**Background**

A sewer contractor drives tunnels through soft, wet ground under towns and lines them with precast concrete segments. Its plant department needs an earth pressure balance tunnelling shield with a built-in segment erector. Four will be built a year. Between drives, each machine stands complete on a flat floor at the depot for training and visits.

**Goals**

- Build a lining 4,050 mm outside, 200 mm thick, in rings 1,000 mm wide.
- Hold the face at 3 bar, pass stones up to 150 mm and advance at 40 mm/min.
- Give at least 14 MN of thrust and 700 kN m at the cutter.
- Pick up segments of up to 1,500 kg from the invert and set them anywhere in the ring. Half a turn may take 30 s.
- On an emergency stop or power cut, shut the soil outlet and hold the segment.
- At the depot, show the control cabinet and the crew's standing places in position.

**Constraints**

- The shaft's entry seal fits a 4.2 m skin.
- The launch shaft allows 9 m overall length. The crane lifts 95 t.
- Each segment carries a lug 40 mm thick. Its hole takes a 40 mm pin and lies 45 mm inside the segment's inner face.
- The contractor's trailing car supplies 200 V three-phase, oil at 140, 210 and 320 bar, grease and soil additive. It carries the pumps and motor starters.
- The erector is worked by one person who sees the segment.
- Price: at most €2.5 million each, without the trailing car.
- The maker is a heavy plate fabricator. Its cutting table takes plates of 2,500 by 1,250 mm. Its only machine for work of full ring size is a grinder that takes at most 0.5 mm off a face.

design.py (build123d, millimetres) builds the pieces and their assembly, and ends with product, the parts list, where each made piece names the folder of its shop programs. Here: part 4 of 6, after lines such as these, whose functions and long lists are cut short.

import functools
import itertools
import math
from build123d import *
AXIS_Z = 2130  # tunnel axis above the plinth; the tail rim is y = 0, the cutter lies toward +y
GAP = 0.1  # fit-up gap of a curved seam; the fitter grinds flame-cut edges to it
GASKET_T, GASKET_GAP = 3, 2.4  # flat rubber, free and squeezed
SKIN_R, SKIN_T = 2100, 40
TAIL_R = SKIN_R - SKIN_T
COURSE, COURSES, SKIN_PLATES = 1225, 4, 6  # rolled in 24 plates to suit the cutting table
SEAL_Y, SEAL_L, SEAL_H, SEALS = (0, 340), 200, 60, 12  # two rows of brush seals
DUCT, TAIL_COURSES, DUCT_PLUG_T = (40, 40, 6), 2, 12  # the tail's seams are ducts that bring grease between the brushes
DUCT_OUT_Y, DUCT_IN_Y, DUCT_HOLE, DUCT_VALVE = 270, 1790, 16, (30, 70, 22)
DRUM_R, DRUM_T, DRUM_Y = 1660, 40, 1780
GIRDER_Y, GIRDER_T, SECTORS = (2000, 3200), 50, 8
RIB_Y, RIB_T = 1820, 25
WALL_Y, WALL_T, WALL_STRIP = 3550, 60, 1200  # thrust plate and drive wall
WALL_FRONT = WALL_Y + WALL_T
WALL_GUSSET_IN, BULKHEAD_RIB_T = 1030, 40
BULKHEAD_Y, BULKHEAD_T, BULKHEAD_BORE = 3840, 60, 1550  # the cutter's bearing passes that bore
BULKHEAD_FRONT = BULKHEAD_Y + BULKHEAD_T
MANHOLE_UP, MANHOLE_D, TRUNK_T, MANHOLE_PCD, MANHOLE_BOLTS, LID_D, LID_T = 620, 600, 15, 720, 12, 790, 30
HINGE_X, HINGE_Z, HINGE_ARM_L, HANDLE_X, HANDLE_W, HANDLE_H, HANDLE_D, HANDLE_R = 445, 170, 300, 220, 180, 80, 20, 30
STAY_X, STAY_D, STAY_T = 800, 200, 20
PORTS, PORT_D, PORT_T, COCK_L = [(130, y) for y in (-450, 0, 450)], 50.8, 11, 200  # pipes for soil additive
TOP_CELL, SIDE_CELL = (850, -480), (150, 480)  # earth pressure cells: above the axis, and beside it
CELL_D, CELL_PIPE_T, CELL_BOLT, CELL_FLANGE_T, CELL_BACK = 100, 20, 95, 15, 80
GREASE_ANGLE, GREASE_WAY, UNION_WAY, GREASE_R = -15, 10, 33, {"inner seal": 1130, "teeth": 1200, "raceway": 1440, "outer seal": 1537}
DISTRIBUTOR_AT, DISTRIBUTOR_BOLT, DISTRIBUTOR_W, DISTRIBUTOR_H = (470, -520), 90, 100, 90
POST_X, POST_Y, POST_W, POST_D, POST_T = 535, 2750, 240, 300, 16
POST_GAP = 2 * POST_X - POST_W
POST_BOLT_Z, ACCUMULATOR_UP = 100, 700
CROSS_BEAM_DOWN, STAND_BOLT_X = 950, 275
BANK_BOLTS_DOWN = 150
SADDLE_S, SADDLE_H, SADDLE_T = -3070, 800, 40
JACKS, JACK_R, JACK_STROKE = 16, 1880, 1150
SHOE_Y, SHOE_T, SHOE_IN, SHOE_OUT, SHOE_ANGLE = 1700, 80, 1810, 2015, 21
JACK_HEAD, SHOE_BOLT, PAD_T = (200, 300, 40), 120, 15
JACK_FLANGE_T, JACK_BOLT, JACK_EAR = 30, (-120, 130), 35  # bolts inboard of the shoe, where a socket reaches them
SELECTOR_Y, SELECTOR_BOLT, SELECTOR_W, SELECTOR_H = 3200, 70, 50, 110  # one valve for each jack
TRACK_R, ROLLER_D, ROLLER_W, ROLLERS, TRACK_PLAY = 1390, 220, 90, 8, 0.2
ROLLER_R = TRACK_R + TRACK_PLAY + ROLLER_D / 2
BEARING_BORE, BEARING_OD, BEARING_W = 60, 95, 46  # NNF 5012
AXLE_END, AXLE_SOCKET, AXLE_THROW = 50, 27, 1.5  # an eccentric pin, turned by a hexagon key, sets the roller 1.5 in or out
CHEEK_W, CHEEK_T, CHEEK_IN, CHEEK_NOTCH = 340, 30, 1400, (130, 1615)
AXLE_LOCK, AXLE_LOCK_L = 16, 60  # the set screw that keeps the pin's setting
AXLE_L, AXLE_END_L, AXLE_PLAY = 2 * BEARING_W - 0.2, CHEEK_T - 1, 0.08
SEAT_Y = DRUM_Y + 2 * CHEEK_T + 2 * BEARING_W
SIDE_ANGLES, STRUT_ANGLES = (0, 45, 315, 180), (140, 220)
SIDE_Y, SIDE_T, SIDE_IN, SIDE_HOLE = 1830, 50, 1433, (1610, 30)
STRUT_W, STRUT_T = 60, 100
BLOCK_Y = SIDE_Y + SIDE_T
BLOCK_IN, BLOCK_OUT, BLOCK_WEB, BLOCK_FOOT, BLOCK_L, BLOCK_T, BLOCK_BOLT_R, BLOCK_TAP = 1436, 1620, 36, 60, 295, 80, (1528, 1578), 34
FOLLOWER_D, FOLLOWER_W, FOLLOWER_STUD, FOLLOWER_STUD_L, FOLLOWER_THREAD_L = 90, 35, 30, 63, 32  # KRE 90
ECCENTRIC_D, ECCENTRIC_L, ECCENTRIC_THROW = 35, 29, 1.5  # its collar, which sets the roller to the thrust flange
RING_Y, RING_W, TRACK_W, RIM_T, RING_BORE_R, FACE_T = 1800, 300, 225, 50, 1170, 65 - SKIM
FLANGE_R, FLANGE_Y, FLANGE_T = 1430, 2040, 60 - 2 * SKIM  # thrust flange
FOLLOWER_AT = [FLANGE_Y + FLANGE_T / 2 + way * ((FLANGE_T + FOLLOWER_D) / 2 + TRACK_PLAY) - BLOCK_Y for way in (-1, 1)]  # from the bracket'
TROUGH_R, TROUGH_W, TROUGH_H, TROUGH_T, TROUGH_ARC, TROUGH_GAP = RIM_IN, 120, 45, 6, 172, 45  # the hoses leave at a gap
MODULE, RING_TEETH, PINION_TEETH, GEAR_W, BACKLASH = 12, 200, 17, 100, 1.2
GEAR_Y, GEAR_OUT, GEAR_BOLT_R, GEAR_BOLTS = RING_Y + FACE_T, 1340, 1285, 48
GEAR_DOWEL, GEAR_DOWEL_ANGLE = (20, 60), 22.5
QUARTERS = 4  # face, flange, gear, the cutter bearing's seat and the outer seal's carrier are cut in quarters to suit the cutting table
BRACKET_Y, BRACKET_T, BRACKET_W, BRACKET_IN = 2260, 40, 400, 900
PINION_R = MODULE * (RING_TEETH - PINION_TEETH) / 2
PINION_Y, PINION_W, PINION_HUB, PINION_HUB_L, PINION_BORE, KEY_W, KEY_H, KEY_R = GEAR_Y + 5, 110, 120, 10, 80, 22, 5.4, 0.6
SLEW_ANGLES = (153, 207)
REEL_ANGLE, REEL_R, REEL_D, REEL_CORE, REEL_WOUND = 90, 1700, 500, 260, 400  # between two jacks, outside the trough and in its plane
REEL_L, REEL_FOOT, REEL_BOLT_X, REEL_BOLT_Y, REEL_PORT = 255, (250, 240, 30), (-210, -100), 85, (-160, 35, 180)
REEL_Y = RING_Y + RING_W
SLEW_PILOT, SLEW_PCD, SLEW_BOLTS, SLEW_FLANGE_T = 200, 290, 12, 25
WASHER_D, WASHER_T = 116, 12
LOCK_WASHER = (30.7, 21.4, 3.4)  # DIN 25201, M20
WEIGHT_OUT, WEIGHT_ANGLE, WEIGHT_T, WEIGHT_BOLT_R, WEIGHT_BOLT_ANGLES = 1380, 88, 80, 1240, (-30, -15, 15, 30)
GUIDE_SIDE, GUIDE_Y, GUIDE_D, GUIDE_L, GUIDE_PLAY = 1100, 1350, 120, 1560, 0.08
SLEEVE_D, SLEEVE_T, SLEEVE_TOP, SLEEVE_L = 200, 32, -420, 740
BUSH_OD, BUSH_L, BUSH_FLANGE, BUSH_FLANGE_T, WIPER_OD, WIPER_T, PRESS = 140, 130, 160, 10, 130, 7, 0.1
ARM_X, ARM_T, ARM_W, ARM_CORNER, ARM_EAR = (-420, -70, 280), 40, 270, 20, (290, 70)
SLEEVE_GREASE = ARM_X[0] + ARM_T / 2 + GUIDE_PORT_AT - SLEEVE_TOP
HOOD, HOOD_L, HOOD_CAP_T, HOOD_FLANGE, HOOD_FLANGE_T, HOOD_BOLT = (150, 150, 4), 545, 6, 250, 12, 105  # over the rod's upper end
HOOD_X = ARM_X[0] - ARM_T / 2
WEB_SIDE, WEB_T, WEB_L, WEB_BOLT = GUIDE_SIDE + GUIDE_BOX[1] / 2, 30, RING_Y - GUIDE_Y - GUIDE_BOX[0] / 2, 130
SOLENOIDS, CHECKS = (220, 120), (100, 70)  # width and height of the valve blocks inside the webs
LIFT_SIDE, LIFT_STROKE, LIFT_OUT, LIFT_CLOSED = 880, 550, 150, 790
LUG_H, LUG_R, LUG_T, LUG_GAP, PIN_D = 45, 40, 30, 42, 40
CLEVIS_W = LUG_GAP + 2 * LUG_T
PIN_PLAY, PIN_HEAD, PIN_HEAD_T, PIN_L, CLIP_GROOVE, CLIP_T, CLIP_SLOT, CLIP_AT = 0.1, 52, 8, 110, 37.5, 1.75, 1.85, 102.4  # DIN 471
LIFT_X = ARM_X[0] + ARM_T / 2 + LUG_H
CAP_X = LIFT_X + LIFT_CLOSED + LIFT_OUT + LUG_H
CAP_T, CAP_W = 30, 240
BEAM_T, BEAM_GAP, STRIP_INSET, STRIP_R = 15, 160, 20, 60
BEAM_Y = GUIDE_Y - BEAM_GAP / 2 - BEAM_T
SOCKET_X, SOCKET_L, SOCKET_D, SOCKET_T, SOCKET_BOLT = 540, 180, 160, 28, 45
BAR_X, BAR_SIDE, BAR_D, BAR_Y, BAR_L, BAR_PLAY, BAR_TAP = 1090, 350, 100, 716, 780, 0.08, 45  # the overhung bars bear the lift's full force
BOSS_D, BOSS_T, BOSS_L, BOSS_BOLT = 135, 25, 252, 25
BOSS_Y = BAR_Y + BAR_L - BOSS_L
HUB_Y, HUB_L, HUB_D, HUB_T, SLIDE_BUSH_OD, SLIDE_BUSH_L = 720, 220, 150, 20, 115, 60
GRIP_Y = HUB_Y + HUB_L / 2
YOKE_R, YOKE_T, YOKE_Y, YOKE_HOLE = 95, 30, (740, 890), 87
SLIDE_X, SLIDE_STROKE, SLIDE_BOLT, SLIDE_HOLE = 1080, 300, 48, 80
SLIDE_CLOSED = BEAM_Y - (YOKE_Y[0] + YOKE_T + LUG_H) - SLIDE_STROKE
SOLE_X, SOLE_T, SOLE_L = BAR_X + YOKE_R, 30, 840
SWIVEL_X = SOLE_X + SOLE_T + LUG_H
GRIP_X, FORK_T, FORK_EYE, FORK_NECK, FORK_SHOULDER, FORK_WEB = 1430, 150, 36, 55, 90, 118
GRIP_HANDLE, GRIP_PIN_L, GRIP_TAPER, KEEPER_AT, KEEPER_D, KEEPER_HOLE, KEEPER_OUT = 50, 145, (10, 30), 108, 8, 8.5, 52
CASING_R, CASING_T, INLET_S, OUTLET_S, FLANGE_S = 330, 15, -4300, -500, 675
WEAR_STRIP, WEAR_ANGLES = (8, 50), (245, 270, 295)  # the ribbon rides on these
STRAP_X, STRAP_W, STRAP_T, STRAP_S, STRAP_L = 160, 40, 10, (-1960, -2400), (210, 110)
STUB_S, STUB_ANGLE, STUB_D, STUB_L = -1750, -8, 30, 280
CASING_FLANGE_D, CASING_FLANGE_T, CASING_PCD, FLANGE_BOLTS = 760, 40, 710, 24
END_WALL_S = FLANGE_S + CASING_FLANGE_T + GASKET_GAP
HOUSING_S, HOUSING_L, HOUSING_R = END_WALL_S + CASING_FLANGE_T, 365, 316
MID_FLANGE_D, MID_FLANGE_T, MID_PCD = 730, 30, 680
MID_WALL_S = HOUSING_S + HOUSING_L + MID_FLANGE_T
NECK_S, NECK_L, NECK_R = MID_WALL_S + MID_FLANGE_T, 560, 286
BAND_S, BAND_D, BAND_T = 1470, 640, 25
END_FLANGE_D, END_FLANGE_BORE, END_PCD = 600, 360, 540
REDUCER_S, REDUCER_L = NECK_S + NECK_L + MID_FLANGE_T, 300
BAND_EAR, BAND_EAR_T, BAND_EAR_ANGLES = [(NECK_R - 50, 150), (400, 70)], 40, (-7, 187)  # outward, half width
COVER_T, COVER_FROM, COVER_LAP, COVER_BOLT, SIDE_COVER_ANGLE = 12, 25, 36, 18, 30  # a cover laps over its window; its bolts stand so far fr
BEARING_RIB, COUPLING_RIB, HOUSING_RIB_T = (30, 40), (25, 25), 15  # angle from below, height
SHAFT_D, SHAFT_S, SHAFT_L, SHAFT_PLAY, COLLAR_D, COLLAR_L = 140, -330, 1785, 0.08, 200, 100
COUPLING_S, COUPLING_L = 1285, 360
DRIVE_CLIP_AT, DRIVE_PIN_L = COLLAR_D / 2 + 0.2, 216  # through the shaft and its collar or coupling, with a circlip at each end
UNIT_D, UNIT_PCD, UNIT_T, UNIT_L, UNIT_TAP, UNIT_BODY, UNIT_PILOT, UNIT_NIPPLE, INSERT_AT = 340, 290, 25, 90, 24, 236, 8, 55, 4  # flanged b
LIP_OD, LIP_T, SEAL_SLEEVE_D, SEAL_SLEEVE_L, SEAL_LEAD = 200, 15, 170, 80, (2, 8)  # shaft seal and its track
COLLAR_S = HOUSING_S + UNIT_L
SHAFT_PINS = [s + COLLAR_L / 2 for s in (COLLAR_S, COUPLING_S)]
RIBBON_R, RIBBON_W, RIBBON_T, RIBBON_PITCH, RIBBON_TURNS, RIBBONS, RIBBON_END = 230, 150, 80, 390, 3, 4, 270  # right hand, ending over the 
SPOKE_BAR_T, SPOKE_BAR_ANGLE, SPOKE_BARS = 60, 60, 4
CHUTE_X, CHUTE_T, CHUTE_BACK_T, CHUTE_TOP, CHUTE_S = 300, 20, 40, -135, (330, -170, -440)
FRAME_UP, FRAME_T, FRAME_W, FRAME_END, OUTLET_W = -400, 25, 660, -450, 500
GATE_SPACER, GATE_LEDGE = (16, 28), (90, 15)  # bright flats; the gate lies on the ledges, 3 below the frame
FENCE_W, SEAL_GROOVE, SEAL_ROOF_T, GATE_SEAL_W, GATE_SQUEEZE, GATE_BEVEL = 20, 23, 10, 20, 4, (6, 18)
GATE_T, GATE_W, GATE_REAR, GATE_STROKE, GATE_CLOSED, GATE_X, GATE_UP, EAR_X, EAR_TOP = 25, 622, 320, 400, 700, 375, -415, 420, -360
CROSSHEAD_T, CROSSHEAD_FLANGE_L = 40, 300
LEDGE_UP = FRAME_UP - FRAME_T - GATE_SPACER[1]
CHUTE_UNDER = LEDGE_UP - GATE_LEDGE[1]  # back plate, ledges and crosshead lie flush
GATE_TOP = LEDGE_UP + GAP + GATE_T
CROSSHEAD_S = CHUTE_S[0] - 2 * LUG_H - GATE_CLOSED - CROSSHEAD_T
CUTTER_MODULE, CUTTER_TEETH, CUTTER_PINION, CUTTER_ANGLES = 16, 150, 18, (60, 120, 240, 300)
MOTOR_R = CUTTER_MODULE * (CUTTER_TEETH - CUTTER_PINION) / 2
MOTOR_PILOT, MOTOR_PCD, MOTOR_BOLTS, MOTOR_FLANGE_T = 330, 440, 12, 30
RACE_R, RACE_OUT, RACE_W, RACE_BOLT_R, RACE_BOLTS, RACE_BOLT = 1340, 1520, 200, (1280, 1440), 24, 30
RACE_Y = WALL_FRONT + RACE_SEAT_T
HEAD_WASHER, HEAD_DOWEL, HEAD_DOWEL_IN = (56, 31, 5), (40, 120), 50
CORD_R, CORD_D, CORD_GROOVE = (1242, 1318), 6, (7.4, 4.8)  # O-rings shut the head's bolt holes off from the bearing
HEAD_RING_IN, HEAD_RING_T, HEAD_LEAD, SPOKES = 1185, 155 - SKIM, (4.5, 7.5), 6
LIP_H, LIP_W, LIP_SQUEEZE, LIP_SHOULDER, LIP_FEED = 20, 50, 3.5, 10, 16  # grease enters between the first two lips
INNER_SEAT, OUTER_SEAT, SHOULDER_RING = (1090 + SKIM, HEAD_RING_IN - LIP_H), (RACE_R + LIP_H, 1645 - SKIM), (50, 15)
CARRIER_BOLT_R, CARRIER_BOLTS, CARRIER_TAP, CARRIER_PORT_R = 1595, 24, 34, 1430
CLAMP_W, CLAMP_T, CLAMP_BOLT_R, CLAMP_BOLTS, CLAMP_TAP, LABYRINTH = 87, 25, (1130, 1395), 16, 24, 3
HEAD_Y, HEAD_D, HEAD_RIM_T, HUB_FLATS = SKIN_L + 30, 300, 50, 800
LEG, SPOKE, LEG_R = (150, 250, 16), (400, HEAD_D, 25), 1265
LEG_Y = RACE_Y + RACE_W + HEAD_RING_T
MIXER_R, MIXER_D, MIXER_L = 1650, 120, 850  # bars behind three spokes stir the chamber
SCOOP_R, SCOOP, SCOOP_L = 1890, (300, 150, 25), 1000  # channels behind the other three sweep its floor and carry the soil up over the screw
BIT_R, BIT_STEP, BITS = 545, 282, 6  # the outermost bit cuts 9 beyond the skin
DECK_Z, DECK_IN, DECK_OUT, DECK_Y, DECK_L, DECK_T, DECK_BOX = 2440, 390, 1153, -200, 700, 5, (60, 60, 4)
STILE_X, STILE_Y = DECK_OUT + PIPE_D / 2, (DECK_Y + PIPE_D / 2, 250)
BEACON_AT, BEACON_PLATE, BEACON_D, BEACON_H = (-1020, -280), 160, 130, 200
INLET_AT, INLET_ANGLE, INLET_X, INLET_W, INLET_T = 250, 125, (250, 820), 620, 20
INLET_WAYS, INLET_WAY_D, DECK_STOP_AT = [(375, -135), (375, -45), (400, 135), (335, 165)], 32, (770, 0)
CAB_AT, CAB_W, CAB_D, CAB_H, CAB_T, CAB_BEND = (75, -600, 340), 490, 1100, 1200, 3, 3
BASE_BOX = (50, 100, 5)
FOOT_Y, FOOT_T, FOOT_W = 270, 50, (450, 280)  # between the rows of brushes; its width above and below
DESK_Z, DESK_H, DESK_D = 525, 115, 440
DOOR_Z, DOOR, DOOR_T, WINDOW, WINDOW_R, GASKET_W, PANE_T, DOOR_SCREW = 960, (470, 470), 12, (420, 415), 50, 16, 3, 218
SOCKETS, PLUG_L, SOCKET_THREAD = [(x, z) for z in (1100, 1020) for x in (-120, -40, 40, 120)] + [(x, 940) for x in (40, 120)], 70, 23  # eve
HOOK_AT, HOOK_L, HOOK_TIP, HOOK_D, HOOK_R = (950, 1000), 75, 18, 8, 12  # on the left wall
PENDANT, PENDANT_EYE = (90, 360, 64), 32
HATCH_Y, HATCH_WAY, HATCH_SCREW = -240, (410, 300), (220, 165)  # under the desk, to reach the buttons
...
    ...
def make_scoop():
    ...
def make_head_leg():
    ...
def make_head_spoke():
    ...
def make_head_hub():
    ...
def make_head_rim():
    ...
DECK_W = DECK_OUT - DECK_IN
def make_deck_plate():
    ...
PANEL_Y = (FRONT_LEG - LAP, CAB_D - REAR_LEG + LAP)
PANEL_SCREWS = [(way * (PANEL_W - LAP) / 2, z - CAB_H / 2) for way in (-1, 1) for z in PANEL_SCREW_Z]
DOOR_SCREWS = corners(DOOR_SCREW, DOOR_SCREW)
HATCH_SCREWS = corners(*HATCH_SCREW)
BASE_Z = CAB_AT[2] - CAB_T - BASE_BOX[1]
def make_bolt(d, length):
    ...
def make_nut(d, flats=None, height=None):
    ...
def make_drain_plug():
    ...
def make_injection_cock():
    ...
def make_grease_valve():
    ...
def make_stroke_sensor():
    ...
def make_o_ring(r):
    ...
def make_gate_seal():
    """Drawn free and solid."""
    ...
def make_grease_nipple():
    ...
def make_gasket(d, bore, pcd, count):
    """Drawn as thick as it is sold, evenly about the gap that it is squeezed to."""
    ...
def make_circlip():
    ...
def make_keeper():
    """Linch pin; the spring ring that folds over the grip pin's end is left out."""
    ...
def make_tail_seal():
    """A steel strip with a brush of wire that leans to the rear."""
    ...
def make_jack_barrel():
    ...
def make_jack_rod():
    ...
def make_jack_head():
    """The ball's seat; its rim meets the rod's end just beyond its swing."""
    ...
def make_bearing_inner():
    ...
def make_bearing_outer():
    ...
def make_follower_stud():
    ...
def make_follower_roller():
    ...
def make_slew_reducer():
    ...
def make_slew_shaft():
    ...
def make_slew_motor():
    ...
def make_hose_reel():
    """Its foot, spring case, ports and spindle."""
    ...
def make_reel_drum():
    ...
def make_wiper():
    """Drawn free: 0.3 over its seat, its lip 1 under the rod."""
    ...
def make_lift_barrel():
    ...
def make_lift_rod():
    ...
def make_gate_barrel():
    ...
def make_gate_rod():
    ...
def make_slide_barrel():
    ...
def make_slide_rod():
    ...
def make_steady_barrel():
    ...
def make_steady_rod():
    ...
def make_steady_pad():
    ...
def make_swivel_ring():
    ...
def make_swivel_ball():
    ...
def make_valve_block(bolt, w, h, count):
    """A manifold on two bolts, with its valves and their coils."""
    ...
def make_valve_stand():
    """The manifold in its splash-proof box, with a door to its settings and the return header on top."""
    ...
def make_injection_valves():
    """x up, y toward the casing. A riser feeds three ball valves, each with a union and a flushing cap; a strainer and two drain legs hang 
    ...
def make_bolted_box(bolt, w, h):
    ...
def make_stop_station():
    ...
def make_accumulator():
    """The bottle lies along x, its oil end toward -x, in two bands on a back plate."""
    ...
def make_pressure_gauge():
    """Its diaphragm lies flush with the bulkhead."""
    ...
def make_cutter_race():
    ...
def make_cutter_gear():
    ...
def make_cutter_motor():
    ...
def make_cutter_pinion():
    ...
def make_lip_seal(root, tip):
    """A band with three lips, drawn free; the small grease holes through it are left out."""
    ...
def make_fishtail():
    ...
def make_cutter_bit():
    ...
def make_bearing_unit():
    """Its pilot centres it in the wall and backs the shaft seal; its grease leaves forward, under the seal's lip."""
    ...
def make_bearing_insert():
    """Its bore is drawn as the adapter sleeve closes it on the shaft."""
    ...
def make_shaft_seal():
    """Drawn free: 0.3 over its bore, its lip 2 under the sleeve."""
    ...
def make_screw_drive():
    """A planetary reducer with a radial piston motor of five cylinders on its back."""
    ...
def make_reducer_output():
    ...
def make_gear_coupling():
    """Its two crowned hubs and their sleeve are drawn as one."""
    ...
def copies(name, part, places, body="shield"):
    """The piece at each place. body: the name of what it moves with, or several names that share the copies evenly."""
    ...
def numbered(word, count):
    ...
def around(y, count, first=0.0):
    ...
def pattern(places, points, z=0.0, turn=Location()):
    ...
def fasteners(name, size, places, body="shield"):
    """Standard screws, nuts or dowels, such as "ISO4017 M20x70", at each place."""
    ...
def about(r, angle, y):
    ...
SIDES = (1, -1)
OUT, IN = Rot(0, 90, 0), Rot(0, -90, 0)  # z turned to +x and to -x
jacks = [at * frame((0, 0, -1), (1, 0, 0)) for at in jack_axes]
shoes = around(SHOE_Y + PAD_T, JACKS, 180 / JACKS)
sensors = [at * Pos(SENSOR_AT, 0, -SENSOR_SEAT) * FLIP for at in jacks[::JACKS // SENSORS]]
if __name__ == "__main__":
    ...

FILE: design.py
    drum_plates, reel_seam = around(DRUM_Y, JACKS, 180 / JACKS), JACKS * REEL_ANGLE // 360
    tail_plates, invert = [at for k in range(TAIL_COURSES) for at in around(k * COURSE, SKIN_PLATES)], SKIN_PLATES // 2
    duct_angles = spaced(SKIN_PLATES, 180 / SKIN_PLATES)
    ducts = [about(SKIN_R - SKIN_T / 2, a, 0) for a in duct_angles]
    duct_valves = [about(TAIL_R, a, DUCT_IN_Y) * IN for a in duct_angles]
    selectors = [at * Pos(math.sqrt(DRUM_R**2 - (SELECTOR_W / 2) ** 2), 0) * IN for at in around(SELECTOR_Y, JACKS, 180 / JACKS)]
    posts = [frame((s, 0, 0), (0, 0, s), (s * POST_X, POST_Y + POST_D / 2, AXIS_Z - s * POST_L / 2)) for s in SIDES]
    post_faces = [frame((0, 0, 1), (0, -1, 0), (s * POST_X, POST_Y, AXIS_Z)) for s in SIDES]
    valve_stand = frame((1, 0, 0), (0, -1, 0), (0, POST_Y, AXIS_Z - CROSS_BEAM_DOWN))
    manhole = station(WALL_Y) * Pos(MANHOLE_UP, 0) * FLIP
    lid = manhole * Pos(0, 0, GASKET_GAP)
    hinges = [frame((0, 1, 0), (0, 0, 1), (HINGE_X, WALL_Y - LUG_H, AXIS_Z + MANHOLE_UP + s * HINGE_Z)) for s in SIDES]
    wall_halves = around(WALL_Y, 2)
    cells = pattern(wall_halves[:1], [TOP_CELL], 0, FLIP) + pattern(wall_halves[1:], SIDE_CELLS, 0, FLIP)
    distributor = wall_halves[0] * Pos(*DISTRIBUTOR_AT) * FLIP
    post_stop, accumulator = (at * Pos(-s * ACCUMULATOR_UP, 0) for s, at in zip(SIDES, post_faces))
    inner_y, outer_y = BULKHEAD_FRONT, BULKHEAD_FRONT + GASKET_GAP
    cutter_motors = [station(WALL_Y, a) * Pos(MOTOR_R, 0) for a in CUTTER_ANGLES]
    spokes = around(HEAD_Y + HEAD_D / 2, SPOKES)

    brackets = around(DRUM_Y, ROLLERS, 180 / ROLLERS)
    axles = [at * Pos(ROLLER_R, 0, CHEEK_T) for at in brackets]
    roller_bearings = [at * Pos(0, 0, z) for at in axles for z in (0, BEARING_W)]
    stays = [station(BLOCK_Y, a) for a in SIDE_ANGLES + STRUT_ANGLES]

    followers = [at * Pos(BLOCK_IN, ECCENTRIC_THROW, y) * IN for at in stays for y in FOLLOWER_AT]
    slews = [station(BRACKET_Y, a) * Pos(PINION_R, 0) for a in SLEW_ANGLES]
    pinions = [at * Pos(0, 0, PINION_Y - BRACKET_Y) for at in slews]
    shaft_ends = [at * Pos(0, 0, -PINION_HUB_L) for at in pinions]
    reel = about(REEL_R, REEL_ANGLE, REEL_Y)

    guide = lambda x: [erector(x, s * GUIDE_SIDE, GUIDE_Y) for s in SIDES]
    level = lambda x: [at * frame((0, s, 0), (s, 0, 0)) for s, at in zip(SIDES, guide(x))]
    webs = lambda k: [erector((ARM_X[k] + ARM_X[k + 1]) / 2, s * WEB_SIDE, RING_Y - WEB_L / 2) * frame((1, 0, 0), (0, -s, 0)) for s in SIDES]
    hoods = [at * IN for at in guide(HOOD_X)]
    checks, solenoids = (at * Pos(0, 0, WEB_T) for at in webs(0))
    bushes = [at * IN for at in guide(SLEEVE_TOP)] + [at * OUT for at in guide(SLEEVE_TOP + SLEEVE_L)]
    bar = lambda y: [erector(BAR_X, s * BAR_SIDE, y) for s in SIDES]
    lifts = [erector(LIFT_X, s * LIFT_SIDE, GUIDE_Y) * FLIP for s in SIDES]
    slide = erector(SLIDE_X, 0, BEAM_Y) * frame((0, 0, -1), (0, 1, 0))
    gates = [conveyor(CHUTE_S[0] - LUG_H, s * GATE_X, GATE_UP) * frame((0, 0, -1), (0, -1, 0)) for s in SIDES]
    swivel = erector(SWIVEL_X, 0, GRIP_Y) * frame((-1, 0, 0), (0, 1, 0))
    clevises = [*(at * Rot(0, 0, 180) for at in lifts), *(at * Pos(LIFT_CLOSED + LIFT_OUT, 0) for at in lifts), slide * Pos(SLIDE_CLOSED + SLIDE_STROKE, 0),
                *(at * Rot(0, 0, 180) for at in gates), *(at * Pos(GATE_CLOSED, 0) for at in gates), swivel, *hinges]
    clevis_bodies = ["ring", "ring", "beam", "beam", "carriage", "shield", "shield", "gate", "gate", "carriage", "shield", "shield"]
    drive_pins = [conveyor(s) * OUT for s in SHAFT_PINS]
    grooves = [*(at * Pos(0, 0, CLEVIS_W / 2 - CLIP_AT) for at in clevises), *(at * Pos(0, 0, -DRIVE_CLIP_AT) for pin in drive_pins for at in (pin, pin * FLIP))]
    sole = erector(SOLE_X, 0, GRIP_Y) * frame((0, 1, 0), (1, 0, 0))
    sleeves, hubs = [at * OUT for at in guide(SLEEVE_TOP)], [at * Rot(0, 0, 180) for at in bar(HUB_Y)]
    steadies = [erector(SOLE_X + SOLE_T, s * BAR_SIDE, GRIP_Y) for s in SIDES]
    grip_pin = erector(GRIP_X, CLEVIS_W / 2, GRIP_Y) * frame((1, 0, 0), (0, 1, 0))
    keeper = grip_pin * Pos(0, 0, -KEEPER_AT) * IN

    covers = lambda s, some: [conveyor(s + z) * Rot(0, 0, side) for side, z, *_ in some]
    cover_screws = [at * bolt * Pos(0, 0, GAP + COVER_T) for s, r, some in ((HOUSING_S, HOUSING_R, BEARING_COVERS), (NECK_S, NECK_R, COUPLING_COVERS))
                    for at, (_, _, *size) in zip(covers(s, some), some) for bolt in cover_bolts(r, *size)]
    ribs = lambda s, r, rib: [conveyor(s) * Rot(0, 0, 270 + side * rib[0]) * Pos(r + rib[1] / 2, 0) for side in SIDES]
    units = [conveyor(HOUSING_S), conveyor(NECK_S)]
    spoke_turns = [0.25 + 0.375 * k for k in range(SPOKE_BARS)]
    under_casing = lambda s, up: conveyor(s, 0, up) * frame((1, 0, 0), (0, -1, 0))

    ladders = [upright(s, y) for s in SIDES for y in STILE_Y]
    deck_box_z = DECK_Z - DECK_T - DECK_BOX[1] / 2
    beacon = Pos(*BEACON_AT, DECK_Z)
    inlet = conveyor(INLET_AT + INLET_T) * Rot(0, 0, INLET_ANGLE)
    deck_stop = inlet * Pos(*DECK_STOP_AT) * Rot(0, 0, 90)

    base = Pos(CAB_AT[0], CAB_AT[1] + CAB_D / 2, BASE_Z + BASE_BOX[1] / 2)
    face = CABINET * frame((1, 0, 0), (0, -1, 0))
    back = CABINET * Pos(0, CAB_D) * Rot(0, 0, 180)
    panels = [CABINET * frame((0, s, 0), (s, 0, 0), (s * CAB_W / 2, sum(PANEL_Y) / 2, CAB_H / 2)) for s in SIDES]
    desk = CABINET * Pos(0, 0, DESK_Z + DESK_H + CAB_T)
    chassis = CABINET * frame((0, 1, 0), (1, 0, 0), (CHASSIS_X, CHASSIS_Y, 0))
    mounting = chassis * Pos(0, 0, CHASSIS_T)
    device = lambda name: [mounting * Pos(*DEVICES[name][:2])]
    earths = pattern([mounting], EARTH_AT)
    hatch = CABINET * Pos(0, HATCH_Y, DESK_Z - CAB_T) * FLIP
    hook = CABINET * frame((-1, 0, 0), (0, 1, 0), (-CAB_W / 2, *HOOK_AT))
    pendant = hook * Pos(PENDANT[2] / 2 + 8, (HOOK_D - PENDANT_EYE) / 2) * OUT
    sockets = [back * frame((1, 0, 0), (0, -1, 0), (x, 0, z)) for x, z in SOCKETS]
    cabinet_sole = station(FOOT_Y, 180 + FOOT_ANGLE)
    cabinet_screws = pattern(panels, PANEL_SCREWS) + pattern([hatch], HATCH_SCREWS)
    door_screws = pattern([face * Pos(0, DOOR_Z)], DOOR_SCREWS)
    beacon_nuts, socket_nuts, button_nuts = slice(1), slice(1, 1 + len(SOCKETS)), slice(1 + len(SOCKETS), None)
    stand_x = [s * (STAND_X + STAND_W / 2) for s in SIDES]
    rack_y = [RACK_Y + k * RACK_PITCH for k in range(RACKS)]
    slopes = [Pos(RACK_X + RACK_W - RACK_BOX[0] / 2, y, RACK_KNEE) * Rot(0, -RACK_LEAN, 0) for y in rack_y]

    jack_names, roller_names, follower_names = numbered("jack", JACKS), numbered("roller", ROLLERS), numbered("side roller", len(followers))
    pinion_names, motor_names, steady_names = numbered("pinion", 2), numbered("cutter pinion", len(CUTTER_ANGLES)), numbered("steady", 2)
    shoe_names, pad_names = numbered("shoe", JACKS), numbered("pad", 2)

    assembly = Compound(children=[
        *copies("Tail plate", make_tail_plate(), tail_plates[:invert] + tail_plates[invert + 1:]),  # Tail plate
        *copies("Invert plate", make_invert_plate(), [tail_plates[invert]]),  # Invert plate
        *copies("Skin plate", make_skin_plate(), [at for k in range(TAIL_COURSES, COURSES) for at in around(k * COURSE, SKIN_PLATES, 30 * (1 - k % 2))]),  # Skin plate
        *copies("Grease duct", make_grease_duct(), ducts),  # Grease duct
        *copies("Duct plug", make_duct_plug(), ducts),  # Duct plug
        *copies("Grease valve", make_grease_valve(), duct_valves),  # Grease valve
        *copies("Drum plate", make_drum_plate(), drum_plates[:reel_seam - 1] + drum_plates[reel_seam + 1:]),  # Drum plate
        *copies("Upper reel plate", make_upper_reel_plate(), [drum_plates[reel_seam - 1]]),  # Upper reel plate
        *copies("Lower reel plate", make_lower_reel_plate(), [drum_plates[reel_seam]]),  # Lower reel plate
        *copies("Girder plate", make_girder_plate(), [at for y in GIRDER_Y for at in around(y, SECTORS, 180 / SECTORS)]),  # Girder plate
        *copies("Thrust plate", make_thrust_plate(), around(WALL_Y, SECTORS, 180 / SECTORS)),  # Thrust plate
        *copies("Girder rib", make_girder_rib(), pattern(around((RIB_Y + GIRDER_Y[0]) / 2, JACKS), [((TAIL_R + DRUM_R + DRUM_T) / 2, RIB_T / 2)], 0, Rot(90, 0, 0))),  # Girder rib
        *copies("Wall side", make_wall_side(), around(WALL_Y, 2) + [at * FLIP for at in around(WALL_FRONT, 2)]),  # Wall side
        *copies("Wall top", make_wall_top(), [station(WALL_Y)]),  # Wall top
        *copies("Wall bottom", make_wall_bottom(), [station(WALL_Y, 180)]),  # Wall bottom
        *copies("Wall gusset", make_wall_gusset(), [at * Rot(-90, 0, 0) for at in around(WALL_Y, SECTORS)]),  # Wall gusset
        *copies("Race seat", make_race_seat(), around(WALL_FRONT, QUARTERS, GREASE_ANGLE)),  # Race seat
        *copies("Bulkhead rib", make_bulkhead_rib(), pattern(around((WALL_FRONT + BULKHEAD_Y) / 2, JACKS, 180 / JACKS), [((TAIL_R + BULKHEAD_BORE) / 2 - GAP, BULKHEAD_RIB_T / 2)], 0, Rot(90, 0, 0))),  # Bulkhead rib
        *copies("Manhole trunk", make_manhole_trunk(), [station(WALL_FRONT) * Pos(MANHOLE_UP, 0)]),  # Manhole trunk
        *copies("Bulkhead stay", make_bulkhead_stay(), [station(WALL_FRONT) * Pos(0, s * STAY_X) for s in SIDES]),  # Bulkhead stay
        *copies("Bulkhead top", make_bulkhead_top(), [station(BULKHEAD_Y)]),  # Bulkhead top
        *copies("Bulkhead bottom", make_bulkhead_bottom(), [station(BULKHEAD_Y, 180)]),  # Bulkhead bottom
        *copies("Bulkhead sector", make_bulkhead_sector(), around(BULKHEAD_Y, SECTORS, 180 / SECTORS)),  # Bulkhead sector
        *copies("Injection pipe", make_injection_pipe(), pattern([station(WALL_Y)], PORTS)),  # Injection pipe
        *copies("Injection cock", make_injection_cock(), pattern(wall_halves[:1], PORTS, 0, FLIP)),  # Injection cock
        *copies("Cell pipe", make_cell_pipe(), [at * FLIP for at in cells]),  # Cell pipe
        *copies("Earth pressure gauge", make_pressure_gauge(), cells),  # Earth pressure gauge
        *copies("Grease distributor", make_bolted_box(DISTRIBUTOR_BOLT, DISTRIBUTOR_W, DISTRIBUTOR_H), [distributor]),  # Grease distributor
        *fasteners("Wall bolt", "ISO4017 M12x45", pattern(cells, bolt_pair(CELL_BOLT), CELL_FLANGE_T) + pattern([distributor], bolt_pair(DISTRIBUTOR_BOLT), 20)),  # Wall bolt
        *copies("Drain plug", make_drain_plug(), pattern(wall_halves[1:], DRAINS, 0, FLIP)),  # Drain plug
        *copies("Lid gasket", make_gasket(LID_D, MANHOLE_D, MANHOLE_PCD, MANHOLE_BOLTS), [manhole]),  # Lid gasket
        *copies("Manhole lid", make_manhole_lid(), [lid]),  # Manhole lid
        *fasteners("Lid bolt", "ISO4017 M20x70", pattern([lid], circle_of(MANHOLE_PCD / 2, MANHOLE_BOLTS), LID_T)),  # Lid bolt
        *copies("Hinge arm", make_hinge_arm(), hinges),  # Hinge arm
        *copies("Lid handle", make_lid_handle(), [lid * Pos(0, HANDLE_X, LID_T) * Rot(90, 0, 0)]),  # Lid handle
        *copies("Post", make_post(), posts),  # Post
        *copies("Cross beam", make_cross_beam(), [frame((0, 0, -1), (1, 0, 0), (-POST_GAP / 2, POST_Y + POST_D / 2, AXIS_Z - CROSS_BEAM_DOWN))]),  # Cross beam
        *copies("Saddle plate", make_saddle_plate(), [conveyor(SADDLE_S)]),  # Saddle plate
        *copies("Injection valves", make_injection_valves(), post_faces[:1]),  # Injection valves
        *copies("Junction box", make_bolted_box(POST_BOLT_Z, 220, 120), post_faces[1:]),  # Junction box
        *copies("Valve stand", make_valve_stand(), [valve_stand]),  # Valve stand
        *copies("Gate accumulator", make_accumulator(), [accumulator]),  # Gate accumulator
        *copies("Stop station", make_stop_station(), [post_stop, deck_stop]),  # Stop station
        *fasteners("Post bolt", "ISO4017 M12x35", pattern([post_faces[0] * Pos(-BANK_BOLTS_DOWN, 0), post_faces[1], post_stop, accumulator], bolt_pair(POST_BOLT_Z), 20) + pattern([valve_stand], bolt_pair(STAND_BOLT_X), 20)),  # Post bolt
        *copies("Tail seal", make_tail_seal(), [at for k, y in enumerate(SEAL_Y) for at in around(y, SEALS, (1 - k) * 180 / SEALS)]),  # Tail seal
        *copies("Jack barrel", make_jack_barrel(), jacks),  # Jack barrel
        *copies("Jack rod", make_jack_rod(), jacks, jack_names),  # Jack rod
        *copies("Jack head", make_jack_head(), jacks, shoe_names),  # Jack head
        *copies("Shoe", make_shoe(), shoes, shoe_names),  # Shoe
        *copies("Shoe pad", make_shoe_pad(), [at * Pos(0, 0, -PAD_T) for at in shoes], shoe_names),  # Shoe pad
        *copies("Stroke sensor", make_stroke_sensor(), sensors),  # Stroke sensor
        *fasteners("Shoe bolt", "ISO4017 M20x70", pattern(shoes, [(JACK_R, -SHOE_BOLT), (JACK_R, SHOE_BOLT)], SHOE_T + JACK_HEAD[2]), shoe_names),  # Shoe bolt
        *fasteners("Jack bolt", "ISO4017 M24x70", pattern(around(GIRDER_Y[0], JACKS, 180 / JACKS), JACK_BOLTS, -JACK_FLANGE_T, FLIP)),  # Jack bolt
        *copies("Selector valve", make_bolted_box(SELECTOR_BOLT, SELECTOR_W, SELECTOR_H), selectors),  # Selector valve
        *fasteners("Selector bolt", "ISO4017 M12x35", pattern(selectors, [(-SELECTOR_BOLT, 0), (SELECTOR_BOLT, 0)], 20)),  # Selector bolt

        *copies("Roller seat", make_roller_seat(), around(SEAT_Y, ROLLERS, 180 / ROLLERS)),  # Roller seat
        *copies("Roller cheek", make_roller_cheek(), [at * Pos(0, 0, z) for at in brackets for z in (0, CHEEK_T + 2 * BEARING_W)]),  # Roller cheek
        *copies("Cheek spacer", make_cheek_spacer(), pattern(brackets, CHEEK_BOLTS, CHEEK_T)),  # Cheek spacer
        *copies("Roller pin", make_roller_pin(), [at * Pos(0, 0, BEARING_W - AXLE_L / 2) for at in axles]),  # Roller pin
        *copies("Roller bearing inner", make_bearing_inner(), roller_bearings),  # Roller bearing inner
        *copies("Roller bearing outer", make_bearing_outer(), roller_bearings, roller_names),  # Roller bearing outer
        *copies("Roller", make_roller(), [at * Pos(0, 0, BEARING_W - ROLLER_W / 2) for at in axles], roller_names),  # Roller
        *fasteners("Cheek bolt", "ISO4017 M24x200", pattern(brackets, CHEEK_BOLTS, 0, FLIP)),  # Cheek bolt
        *fasteners("Pin lock", f"ISO4026 M{AXLE_LOCK}x{AXLE_LOCK_L}", [at * Pos((AXLE_PLAY - AXLE_END) / 2 - AXLE_LOCK_L, AXLE_THROW, -CHEEK_T / 2) * IN for at in axles]),  # Pin lock
        *copies("Side bracket", make_side_bracket(), [station(SIDE_Y, a) for a in SIDE_ANGLES]),  # Side bracket
        *copies("Side strut", make_side_strut(), [station(BLOCK_Y - STRUT_T, a) for a in STRUT_ANGLES]),  # Side strut
        *copies("Strut brace", make_strut_brace(), [station(SIDE_Y, a) * turn for a, turn in zip(STRUT_ANGLES, (Location(), FLIP))]),  # Strut brace
        *copies("Follower block", make_follower_block(), [at * Rot(90, 0, 0) for at in stays]),  # Follower block
        *copies("Follower stud", make_follower_stud(), followers),  # Follower stud
        *copies("Follower roller", make_follower_roller(), followers, follower_names),  # Follower roller
        *copies("Stud nut", make_nut(FOLLOWER_STUD), [at * Pos(0, 0, -BLOCK_WEB) * FLIP for at in followers]),  # Stud nut
        *fasteners("Block bolt", "ISO4017 M20x90", pattern(stays, [(r, 0) for r in BLOCK_BOLT_R], BLOCK_FOOT)),  # Block bolt
        *copies("Drive bracket", make_drive_bracket(), [station(BRACKET_Y, a) for a in SLEW_ANGLES]),  # Drive bracket
        *copies("Bracket gusset", make_bracket_gusset(), [station(BRACKET_Y + BRACKET_T, a) * Rot(90, 0, 0) for a in SLEW_ANGLES]),  # Bracket gusset
        *copies("Slew reducer", make_slew_reducer(), slews),  # Slew reducer
        *copies("Slew motor", make_slew_motor(), slews),  # Slew motor
        *copies("Slew shaft", make_slew_shaft(), slews, pinion_names),  # Slew shaft
        *copies("Pinion", make_pinion(), pinions, pinion_names),  # Pinion
        *copies("End washer", make_end_washer(), [at * Pos(0, 0, -WASHER_T) for at in shaft_ends + bar(BAR_Y)], [*pinion_names, "beam", "beam"]),  # End washer
        *copies("Lock washer", pipe(*LOCK_WASHER), [at * Pos(0, 0, -WASHER_T) * FLIP for at in shaft_ends + bar(BAR_Y)], [*pinion_names, "beam", "beam"]),  # Lock washer
        *fasteners("End bolt", "ISO4017 M20x50", [at * Pos(0, 0, -WASHER_T - LOCK_WASHER[2]) * FLIP for at in shaft_ends + bar(BAR_Y)], [*pinion_names, "beam", "beam"]),  # End bolt
        *fasteners("Slew bolt", "ISO4017 M16x60", pattern(slews, BRACKET_HOLES, -SLEW_FLANGE_T, FLIP)),  # Slew bolt
        *copies("Hose reel", make_hose_reel(), [reel]),  # Hose reel
        *copies("Reel drum", make_reel_drum(), [reel], "reel"),  # Reel drum
        *copies("Reel bracket", make_reel_bracket(), [station(REEL_Y + REEL_L, REEL_ANGLE)]),  # Reel bracket
        *fasteners("Reel bolt", "ISO4017 M16x65", pattern([reel], REEL_HOLES, REEL_L + BRACKET_T)),  # Reel bolt

        *copies("Ring rim", make_ring_rim(), around(RING_Y, 2), "ring"),  # Ring rim
        *copies("Ring crown", make_ring_crown(), [station(RING_Y)], "ring"),  # Ring crown
        *copies("Ring face", make_ring_face(), around(RING_Y, QUARTERS)[1:], "ring"),  # Ring face
        *copies("Thrust flange", make_thrust_flange(), around(FLANGE_Y, QUARTERS, 20), "ring"),  # Thrust flange
        *copies("Hose trough", make_hose_trough(), around(RING_Y + RING_W, 2, TROUGH_GAP + 90), "ring"),  # Hose trough
        *copies("Gear segment", make_gear_segment(), around(GEAR_Y, QUARTERS), "ring"),  # Gear segment
        *fasteners("Gear bolt", "ISO4017 M20x140", pattern(around(GEAR_Y, QUARTERS), QUARTER_BOLTS, GEAR_W), "ring"),  # Gear bolt
        *fasteners("Gear dowel", "ISO2338 {}x{}".format(*GEAR_DOWEL), pattern(around(GEAR_Y, QUARTERS), QUARTER_DOWELS, -GEAR_DOWEL[1] / 2), "ring"),  # Gear dowel
        *copies("Counterweight", make_counterweight(), [station(RING_Y - k * WEIGHT_T) for k in (1, 2)], "ring"),  # Counterweight
        *fasteners("Weight bolt", "ISO4017 M24x200", pattern([station(RING_Y)], WEIGHT_BOLTS, -2 * WEIGHT_T, FLIP), "ring"),  # Weight bolt
        *copies("Cylinder arm", make_cylinder_arm(), level(ARM_X[0]), "ring"),  # Cylinder arm
        *copies("Sleeve arm", make_sleeve_arm(), level(ARM_X[1]) + level(ARM_X[2]), "ring"),  # Sleeve arm
        *copies("Valve web", make_valve_web(), webs(0), "ring"),  # Valve web
        *copies("Arm web", make_arm_web(), webs(1), "ring"),  # Arm web
        *copies("Guide sleeve", make_guide_sleeve(), sleeves, "ring"),  # Guide sleeve
        *copies("Guide housing", make_guide_housing(), [at * OUT for x in ARM_X[:2] for at in guide(x + ARM_T / 2)], "ring"),  # Guide housing
        *copies("Hood flange", make_hood_flange(), hoods, "ring"),  # Hood flange
        *copies("Rod hood", make_rod_hood(), [at * Pos(0, 0, HOOD_FLANGE_T) for at in hoods], "ring"),  # Rod hood
        *copies("Hood cap", make_hood_cap(), [at * Pos(0, 0, HOOD_FLANGE_T + HOOD_L) for at in hoods], "ring"),  # Hood cap
        *fasteners("Hood bolt", "ISO4017 M12x35", pattern(hoods, HOOD_BOLTS, HOOD_FLANGE_T), "ring"),  # Hood bolt
        *copies("Guide bush", make_guide_bush(), bushes, "ring"),  # Guide bush
        *copies("Wiper", make_wiper(), [at * Pos(0, 0, BUSH_FLANGE_T - WIPER_T) for at in bushes], "ring"),  # Wiper
        *copies("Solenoid valves", make_valve_block(WEB_BOLT, *SOLENOIDS, 4), [solenoids], "ring"),  # Solenoid valves
        *copies("Check valves", make_bolted_box(WEB_BOLT, *CHECKS), [checks], "ring"),  # Check valves
        *fasteners("Valve bolt", "ISO4017 M12x45", pattern(webs(0), [(-WEB_BOLT, 0), (WEB_BOLT, 0)], WEB_T + 20), "ring"),  # Valve bolt
        *copies("Lift barrel", make_lift_barrel(), [at * FLIP for at in lifts], "ring"),  # Lift barrel
        *copies("Lift rod", make_lift_rod(), [at * Pos(LIFT_OUT, 0) for at in lifts], "beam"),  # Lift rod
        *copies("Cylinder lug", make_cylinder_lug(), [at * Pos(0, 0, z) for at in clevises for z in (LUG_GAP / 2, -CLEVIS_W / 2)], clevis_bodies),  # Cylinder lug
        *copies("Clevis pin", make_clevis_pin(), [at * Pos(0, 0, CLEVIS_W / 2) for at in clevises], clevis_bodies),  # Clevis pin
        *copies("Circlip", make_circlip(), [at * Pos(0, 0, -(CLIP_SLOT + CLIP_T) / 2) for at in grooves], clevis_bodies + 2 * len(drive_pins) * ["screw"]),  # Circlip

        *copies("Beam plate", make_beam_plate(), [erector(0, 0, y) for y in (BEAM_Y, GUIDE_Y + BEAM_GAP / 2)], "beam"),  # Beam plate
        *copies("Inner strip", make_inner_strip(), [erector(0, 0, GUIDE_Y)], "beam"),  # Inner strip
        *copies("Outer strip", make_outer_strip(), [erector(0, 0, GUIDE_Y)], "beam"),  # Outer strip
        *copies("Beam cap", make_beam_cap(), level(CAP_X + CAP_T / 2), "beam"),  # Beam cap
        *copies("Rod socket", make_rod_socket(), [at * OUT for at in guide(SOCKET_X)], "beam"),  # Rod socket
        *copies("Guide rod", make_guide_rod(), [at * OUT for at in guide(SOCKET_X + SOCKET_L - GUIDE_L)], "beam"),  # Guide rod
        *fasteners("Rod bolt", "ISO4017 M24x200", [at * Pos(0, 0, -SOCKET_D / 2) * FLIP for at in guide(SOCKET_X + SOCKET_BOLT)], "beam"),  # Rod bolt
        *fasteners("Rod nut", "ISO7040 M24", [at * Pos(0, 0, SOCKET_D / 2) for at in guide(SOCKET_X + SOCKET_BOLT)], "beam"),  # Rod nut
        *copies("Bar boss", make_bar_boss(), bar(BOSS_Y), "beam"),  # Bar boss
        *copies("Slide bar", make_slide_bar(), bar(BAR_Y), "beam"),  # Slide bar
        *fasteners("Bar bolt", "ISO4017 M16x160", [at * Pos(-BOSS_D / 2, 0) * IN for at in bar(BAR_Y + BAR_L - BOSS_BOLT)], "beam"),  # Bar bolt
        *fasteners("Bar nut", "ISO7040 M16", [at * Pos(BOSS_D / 2, 0) * OUT for at in bar(BAR_Y + BAR_L - BOSS_BOLT)], "beam"),  # Bar nut
        *copies("Slide barrel", make_slide_barrel(), [slide], "beam"),  # Slide barrel
        *copies("Slide rod", make_slide_rod(), [slide * Pos(SLIDE_STROKE, 0)], "carriage"),  # Slide rod
        *fasteners("Slide bolt", "ISO4017 M12x35", pattern([erector(SLIDE_X, 0, BEAM_Y)], corners(SLIDE_BOLT, SLIDE_BOLT), -20, FLIP), "beam"),  # Slide bolt

        *copies("Rear yoke", make_rear_yoke(), [erector(BAR_X, 0, YOKE_Y[0])], "carriage"),  # Rear yoke
        *copies("Front yoke", make_front_yoke(), [erector(BAR_X, 0, YOKE_Y[1])], "carriage"),  # Front yoke
        *copies("Carriage sole", make_carriage_sole(), [sole], "carriage"),  # Carriage sole
        *copies("Slide hub", make_slide_hub(), hubs, "carriage"),  # Slide hub
        *copies("Slide bush", make_slide_bush(), bar(HUB_Y) + bar(HUB_Y + HUB_L - SLIDE_BUSH_L), "carriage"),  # Slide bush
        *copies("Grease nipple", make_grease_nipple(), [at * Pos(d / 2, 0, z) * OUT for tubes, d, z in ((sleeves, SLEEVE_D, SLEEVE_GREASE), (hubs, HUB_D, HUB_L / 2), (units, UNIT_BODY, UNIT_NIPPLE)) for at in tubes], ["ring", "carriage", "shield"]),  # Grease nipple
        *copies("Steady barrel", make_steady_barrel(), steadies, "carriage"),  # Steady barrel
        *copies("Steady rod", make_steady_rod(), steadies, steady_names),  # Steady rod
        *copies("Steady pad", make_steady_pad(), steadies, pad_names),  # Steady pad
        *fasteners("Sole bolt", "ISO4017 M12x45", pattern([sole], SOLE_HOLES, SOLE_T + 20), "carriage"),  # Sole bolt
        *copies("Swivel ball", make_swivel_ball(), [swivel], "carriage"),  # Swivel ball
        *copies("Swivel ring", make_swivel_ring(), [swivel], "fork"),  # Swivel ring
        *copies("Grip fork", make_grip_fork(), [erector(SWIVEL_X, 0, GRIP_Y)], "fork"),  # Grip fork
        *copies("Grip pin", make_grip_pin(), [grip_pin], "grip pin"),  # Grip pin
        *copies("Keeper", make_keeper(), [keeper], "keeper"),  # Keeper

        *copies("Front casing", make_front_casing(), [conveyor(INLET_S)]),  # Front casing
        *copies("Wear strip", make_wear_strip(), [conveyor(INLET_S) * Rot(0, 0, a) * Pos(WEAR_R, 0) for a in WEAR_ANGLES]),  # Wear strip
        *copies("Long strap", make_long_strap(), [conveyor(STRAP_S[0]) * Rot(0, a, 0) for a in (0, 180)]),  # Long strap
        *copies("Short strap", make_short_strap(), [conveyor(STRAP_S[1]) * Rot(0, a, 0) for a in (0, 180)]),  # Short strap
        *copies("Casing stub", make_casing_stub(), [conveyor(STUB_S) * Rot(0, 0, STUB_ANGLE) * OUT * Pos(0, 0, CASING_R)]),  # Casing stub
        *copies("Outlet casing", make_outlet_casing(), [conveyor(OUTLET_S)]),  # Outlet casing
        *copies("Casing flange", make_casing_flange(), [conveyor(FLANGE_S)]),  # Casing flange
        *copies("Chute back", make_chute_back(), [conveyor(CHUTE_S[0])]),  # Chute back
        *copies("Chute end", make_chute_end(), [conveyor(s) for s in CHUTE_S[1:]]),  # Chute end
        *copies("Chute side", make_chute_side(), [conveyor(CHUTE_S[0] - CHUTE_L / 2, s * CHUTE_X, FRAME_UP + CHUTE_H / 2) * frame((0, 0, 1), (s, 0, 0)) for s in SIDES]),  # Chute side
        *copies("Gate frame", make_gate_frame(), [under_casing(0, FRAME_UP)]),  # Gate frame
        *copies("Groove roof", make_groove_roof(), [under_casing(0, FRAME_UP + SEAL_ROOF_T)]),  # Groove roof
        *copies("Groove fence", make_groove_fence(), [under_casing(0, FRAME_UP)]),  # Groove fence
        *copies("Gate seal", make_gate_seal(), [under_casing(0, FRAME_UP)]),  # Gate seal
        *copies("Gate spacer", make_gate_spacer(), [conveyor(FRAME_END, s * (FRAME_W - GATE_SPACER[0]) / 2, LEDGE_UP + GATE_SPACER[1] / 2) for s in SIDES]),  # Gate spacer
        *copies("Gate guide", make_gate_guide(), [conveyor(FRAME_END, s * (FRAME_W - GATE_LEDGE[0]) / 2, LEDGE_UP - GATE_LEDGE[1] / 2) for s in SIDES]),  # Gate guide
        *copies("Gate", make_gate(), [under_casing((GATE_REAR + CROSSHEAD_S + CROSSHEAD_T) / 2, GATE_TOP)], "gate"),  # Gate
        *copies("Gate crosshead", make_gate_crosshead(), [conveyor(CROSSHEAD_S, 0, (EAR_TOP + CHUTE_UNDER) / 2)], "gate"),  # Gate crosshead
        *copies("Crosshead flange", make_crosshead_flange(), [under_casing(CROSSHEAD_S - CROSSHEAD_FLANGE_L / 2, LEDGE_UP)], "gate"),  # Crosshead flange
        *copies("Gate barrel", make_gate_barrel(), [gates[0], gates[1] * FLIP]),  # Gate barrel
        *copies("Gate rod", make_gate_rod(), gates, "gate"),  # Gate rod
        *copies("Screw shaft", make_screw_shaft(), [conveyor(SHAFT_S)], "screw"),  # Screw shaft
        *copies("Seal sleeve", make_seal_sleeve(), [conveyor(HOUSING_S + INSERT_AT - SEAL_SLEEVE_L)], "screw"),  # Seal sleeve
        *copies("Thrust collar", make_thrust_collar(), [conveyor(COLLAR_S)], "screw"),  # Thrust collar
        *copies("Ribbon", make_ribbon(), [conveyor(RIBBON_END - (k + 1) * RIBBON_TURNS * RIBBON_PITCH) for k in range(RIBBONS)], "screw"),  # Ribbon
        *copies("Ribbon spoke", make_ribbon_spoke(), [conveyor(RIBBON_END - t * RIBBON_PITCH - SPOKE_BAR_T / 2) * Rot(0, 0, -360 * t) for t in spoke_turns], "screw"),  # Ribbon spoke
        *copies("End wall", make_end_wall(), [conveyor(END_WALL_S)]),  # End wall
        *copies("Casing gasket", make_gasket(CASING_FLANGE_D, 2 * (CASING_R - CASING_T), CASING_PCD, FLANGE_BOLTS), [conveyor(FLANGE_S + CASING_FLANGE_T)]),  # Casing gasket
        *copies("Shaft seal", make_shaft_seal(), [conveyor(HOUSING_S - UNIT_PILOT - LIP_T)]),  # Shaft seal
        *copies("Bearing housing", make_bearing_housing(), [conveyor(HOUSING_S)]),  # Bearing housing
        *copies("Housing flange", make_housing_flange(), [conveyor(HOUSING_S + HOUSING_L)]),  # Housing flange
        *copies("Middle wall", make_middle_wall(), [conveyor(MID_WALL_S)]),  # Middle wall
        *copies("Coupling housing", make_coupling_housing(), [conveyor(NECK_S)]),  # Coupling housing
        *copies("Housing band", make_housing_band(), [conveyor(BAND_S)]),  # Housing band
        *copies("Band ear", make_band_ear(), [conveyor(BAND_S - BAND_EAR_T) * Rot(0, 0, a) for a in BAND_EAR_ANGLES]),  # Band ear
        *copies("Bearing rib", make_bearing_rib(), ribs(HOUSING_S, HOUSING_R, BEARING_RIB)),  # Bearing rib
        *copies("Long neck rib", make_long_neck_rib(), ribs(NECK_S, NECK_R, COUPLING_RIB)),  # Long neck rib
        *copies("Short neck rib", make_short_neck_rib(), ribs(BAND_S + BAND_T, NECK_R, COUPLING_RIB)),  # Short neck rib
        *copies("Reducer flange", make_reducer_flange(), [conveyor(NECK_S + NECK_L)]),  # Reducer flange
        *copies("Bearing cover", make_bearing_cover(), covers(HOUSING_S, BEARING_COVERS[:1])),  # Bearing cover
        *copies("Bearing side cover", make_bearing_side_cover(), covers(HOUSING_S, BEARING_COVERS[1:])),  # Bearing side cover
        *copies("Coupling cover", make_coupling_cover(), covers(NECK_S, COUPLING_COVERS[:2])),  # Coupling cover
        *copies("Coupling side cover", make_coupling_side_cover(), covers(NECK_S, COUPLING_COVERS[2:])),  # Coupling side cover
        *fasteners("Cover bolt", "ISO4017 M12x25", cover_screws),  # Cover bolt
        *copies("Bearing unit", make_bearing_unit(), units),  # Bearing unit
        *copies("Bearing insert", make_bearing_insert(), units, "screw"),  # Bearing insert
        *fasteners("Unit bolt", "ISO4017 M20x45", pattern(units, circle_of(UNIT_PCD / 2, 4), UNIT_T)),  # Unit bolt
        *fasteners("Casing bolt", "ISO4017 M20x80", pattern([conveyor(HOUSING_S)], circle_of(CASING_PCD / 2, FLANGE_BOLTS))),  # Casing bolt
        *fasteners("Housing bolt", "ISO4017 M20x60", pattern([conveyor(NECK_S)], circle_of(MID_PCD / 2, FLANGE_BOLTS))),  # Housing bolt
        *fasteners("Reducer bolt", "ISO4017 M16x55", pattern([conveyor(REDUCER_S)], circle_of(END_PCD / 2, FLANGE_BOLTS), MID_FLANGE_T)),  # Reducer bolt
        *copies("Screw drive", make_screw_drive(), [conveyor(REDUCER_S)]),  # Screw drive
        *copies("Reducer output", make_reducer_output(), [conveyor(REDUCER_S)], "screw"),  # Reducer output
        *copies("Gear coupling", make_gear_coupling(), [conveyor(COUPLING_S)], "screw"),  # Gear coupling
        *copies("Drive pin", make_drive_pin(), drive_pins, "screw"),  # Drive pin

        *copies("Cutter race", make_cutter_race(), [station(RACE_Y)]),  # Cutter race
        *copies("Cutter gear", make_cutter_gear(), [station(RACE_Y)], "cutter"),  # Cutter gear
        *copies("Race bolt", make_bolt(RACE_BOLT, 130), pattern([station(WALL_Y)], circle_of(RACE_BOLT_R[1], RACE_BOLTS), 0, FLIP)),  # Race bolt
        *copies("Cutter motor", make_cutter_motor(), cutter_motors),  # Cutter motor
        *copies("Cutter pinion", make_cutter_pinion(), cutter_motors, motor_names),  # Cutter pinion
        *fasteners("Motor bolt", "ISO4017 M24x70", pattern(cutter_motors, circle_of(MOTOR_PCD / 2, MOTOR_BOLTS), -MOTOR_FLANGE_T, FLIP)),  # Motor bolt
        *copies("Inner carrier", make_inner_carrier(), around(inner_y, 2, GREASE_ANGLE)),  # Inner carrier
        *copies("Outer carrier", make_outer_carrier(), around(outer_y, 2, GREASE_ANGLE)),  # Outer carrier
        *copies("Plain carrier", make_plain_carrier(), around(outer_y, 2, GREASE_ANGLE + 90)),  # Plain carrier
        *copies("Carrier shoulder", make_carrier_shoulder(), around(outer_y - SHOULDER_RING[1], QUARTERS, GREASE_ANGLE + 45)),  # Carrier shoulder
        *copies("Carrier gasket", make_gasket(2 * OUTER_SEAT[1], 2 * BULKHEAD_BORE, 2 * CARRIER_BOLT_R, CARRIER_BOLTS), [station(BULKHEAD_FRONT)]),  # Carrier gasket
        *fasteners("Carrier bolt", "ISO4017 M20x80", pattern([station(outer_y)], circle_of(CARRIER_BOLT_R, CARRIER_BOLTS), LIP_W)),  # Carrier bolt
        *copies("Inner lip seal", make_lip_seal(INNER_SEAT[1], HEAD_RING_IN + LIP_SQUEEZE), [station(inner_y)]),  # Inner lip seal
        *copies("Outer lip seal", make_lip_seal(OUTER_SEAT[0], RACE_R - LIP_SQUEEZE), [station(outer_y)]),  # Outer lip seal
        *copies("Inner clamp", make_inner_clamp(), around(inner_y + LIP_W, QUARTERS, GREASE_ANGLE)),  # Inner clamp
        *copies("Outer clamp", make_outer_clamp(), around(outer_y + LIP_W, QUARTERS, GREASE_ANGLE)),  # Outer clamp
        *fasteners("Clamp bolt", "ISO4017 M16x45", [at for y, r in zip((inner_y, outer_y), CLAMP_BOLT_R) for at in pattern([station(y, GREASE_ANGLE)], circle_of(r, CLAMP_BOLTS), LIP_W + CLAMP_T)]),  # Clamp bolt
        *copies("Inner O-ring", make_o_ring(CORD_R[0]), [station(RACE_Y + RACE_W - CORD_GROOVE[1] / 2)], "cutter"),  # Inner O-ring
        *copies("Outer O-ring", make_o_ring(CORD_R[1]), [station(RACE_Y + RACE_W - CORD_GROOVE[1] / 2)], "cutter"),  # Outer O-ring
        *fasteners("Head dowel", "ISO2338 {}x{}".format(*HEAD_DOWEL), pattern([station(RACE_Y + RACE_W)], HEAD_DOWELS, -HEAD_DOWEL_IN), "cutter"),  # Head dowel
        *copies("Head ring", make_head_ring(), around(RACE_Y + RACE_W, SPOKES), "cutter"),  # Head ring
        *copies("Head washer", pipe(*HEAD_WASHER), pattern([station(LEG_Y)], circle_of(RACE_BOLT_R[0], RACE_BOLTS)), "cutter"),  # Head washer
        *copies("Head bolt", make_bolt(RACE_BOLT, 200), pattern([station(LEG_Y)], circle_of(RACE_BOLT_R[0], RACE_BOLTS), HEAD_WASHER[2]), "cutter"),  # Head bolt
        *copies("Head leg", make_head_leg(), pattern(around(LEG_Y, SPOKES), [(LEG_R, 0)]), "cutter"),  # Head leg
        *copies("Head hub", make_head_hub(), [station(HEAD_Y + k * HEAD_D / 2) for k in range(2)], "cutter"),  # Head hub
        *copies("Head spoke", make_head_spoke(), [at * frame((0, 1, 0), (1, 0, 0), (HUB_FLATS / 2, 0, 0)) for at in spokes], "cutter"),  # Head spoke
        *copies("Head rim", make_head_rim(), around(HEAD_Y, SPOKES), "cutter"),  # Head rim
        *copies("Mixing bar", make_mixing_bar(), [at * Pos(MIXER_R, 0, -HEAD_D / 2) * FLIP for at in spokes[::2]], "cutter"),  # Mixing bar
        *copies("Scoop", make_scoop(), [at * Pos(SCOOP_R, -SCOOP[1] / 2, -HEAD_D / 2) * Rot(0, 180, 0) for at in spokes[1::2]], "cutter"),  # Scoop
        *copies("Fishtail", make_fishtail(), [station(HEAD_Y + HEAD_D) * Rot(90, 0, 0)], "cutter"),  # Fishtail
        *copies("Cutter bit", make_cutter_bit(), [at * Pos(BIT_R + BIT_STEP * (j + k % 3 / 3 - 1 / 3), 0, HEAD_D / 2) for k, at in enumerate(spokes) for j in range(BITS)], "cutter"),  # Cutter bit

        *copies("Deck plate", make_deck_plate(), [Pos(s * (DECK_IN + DECK_W / 2), DECK_Y + DECK_L / 2, DECK_Z - DECK_T) for s in SIDES]),  # Deck plate
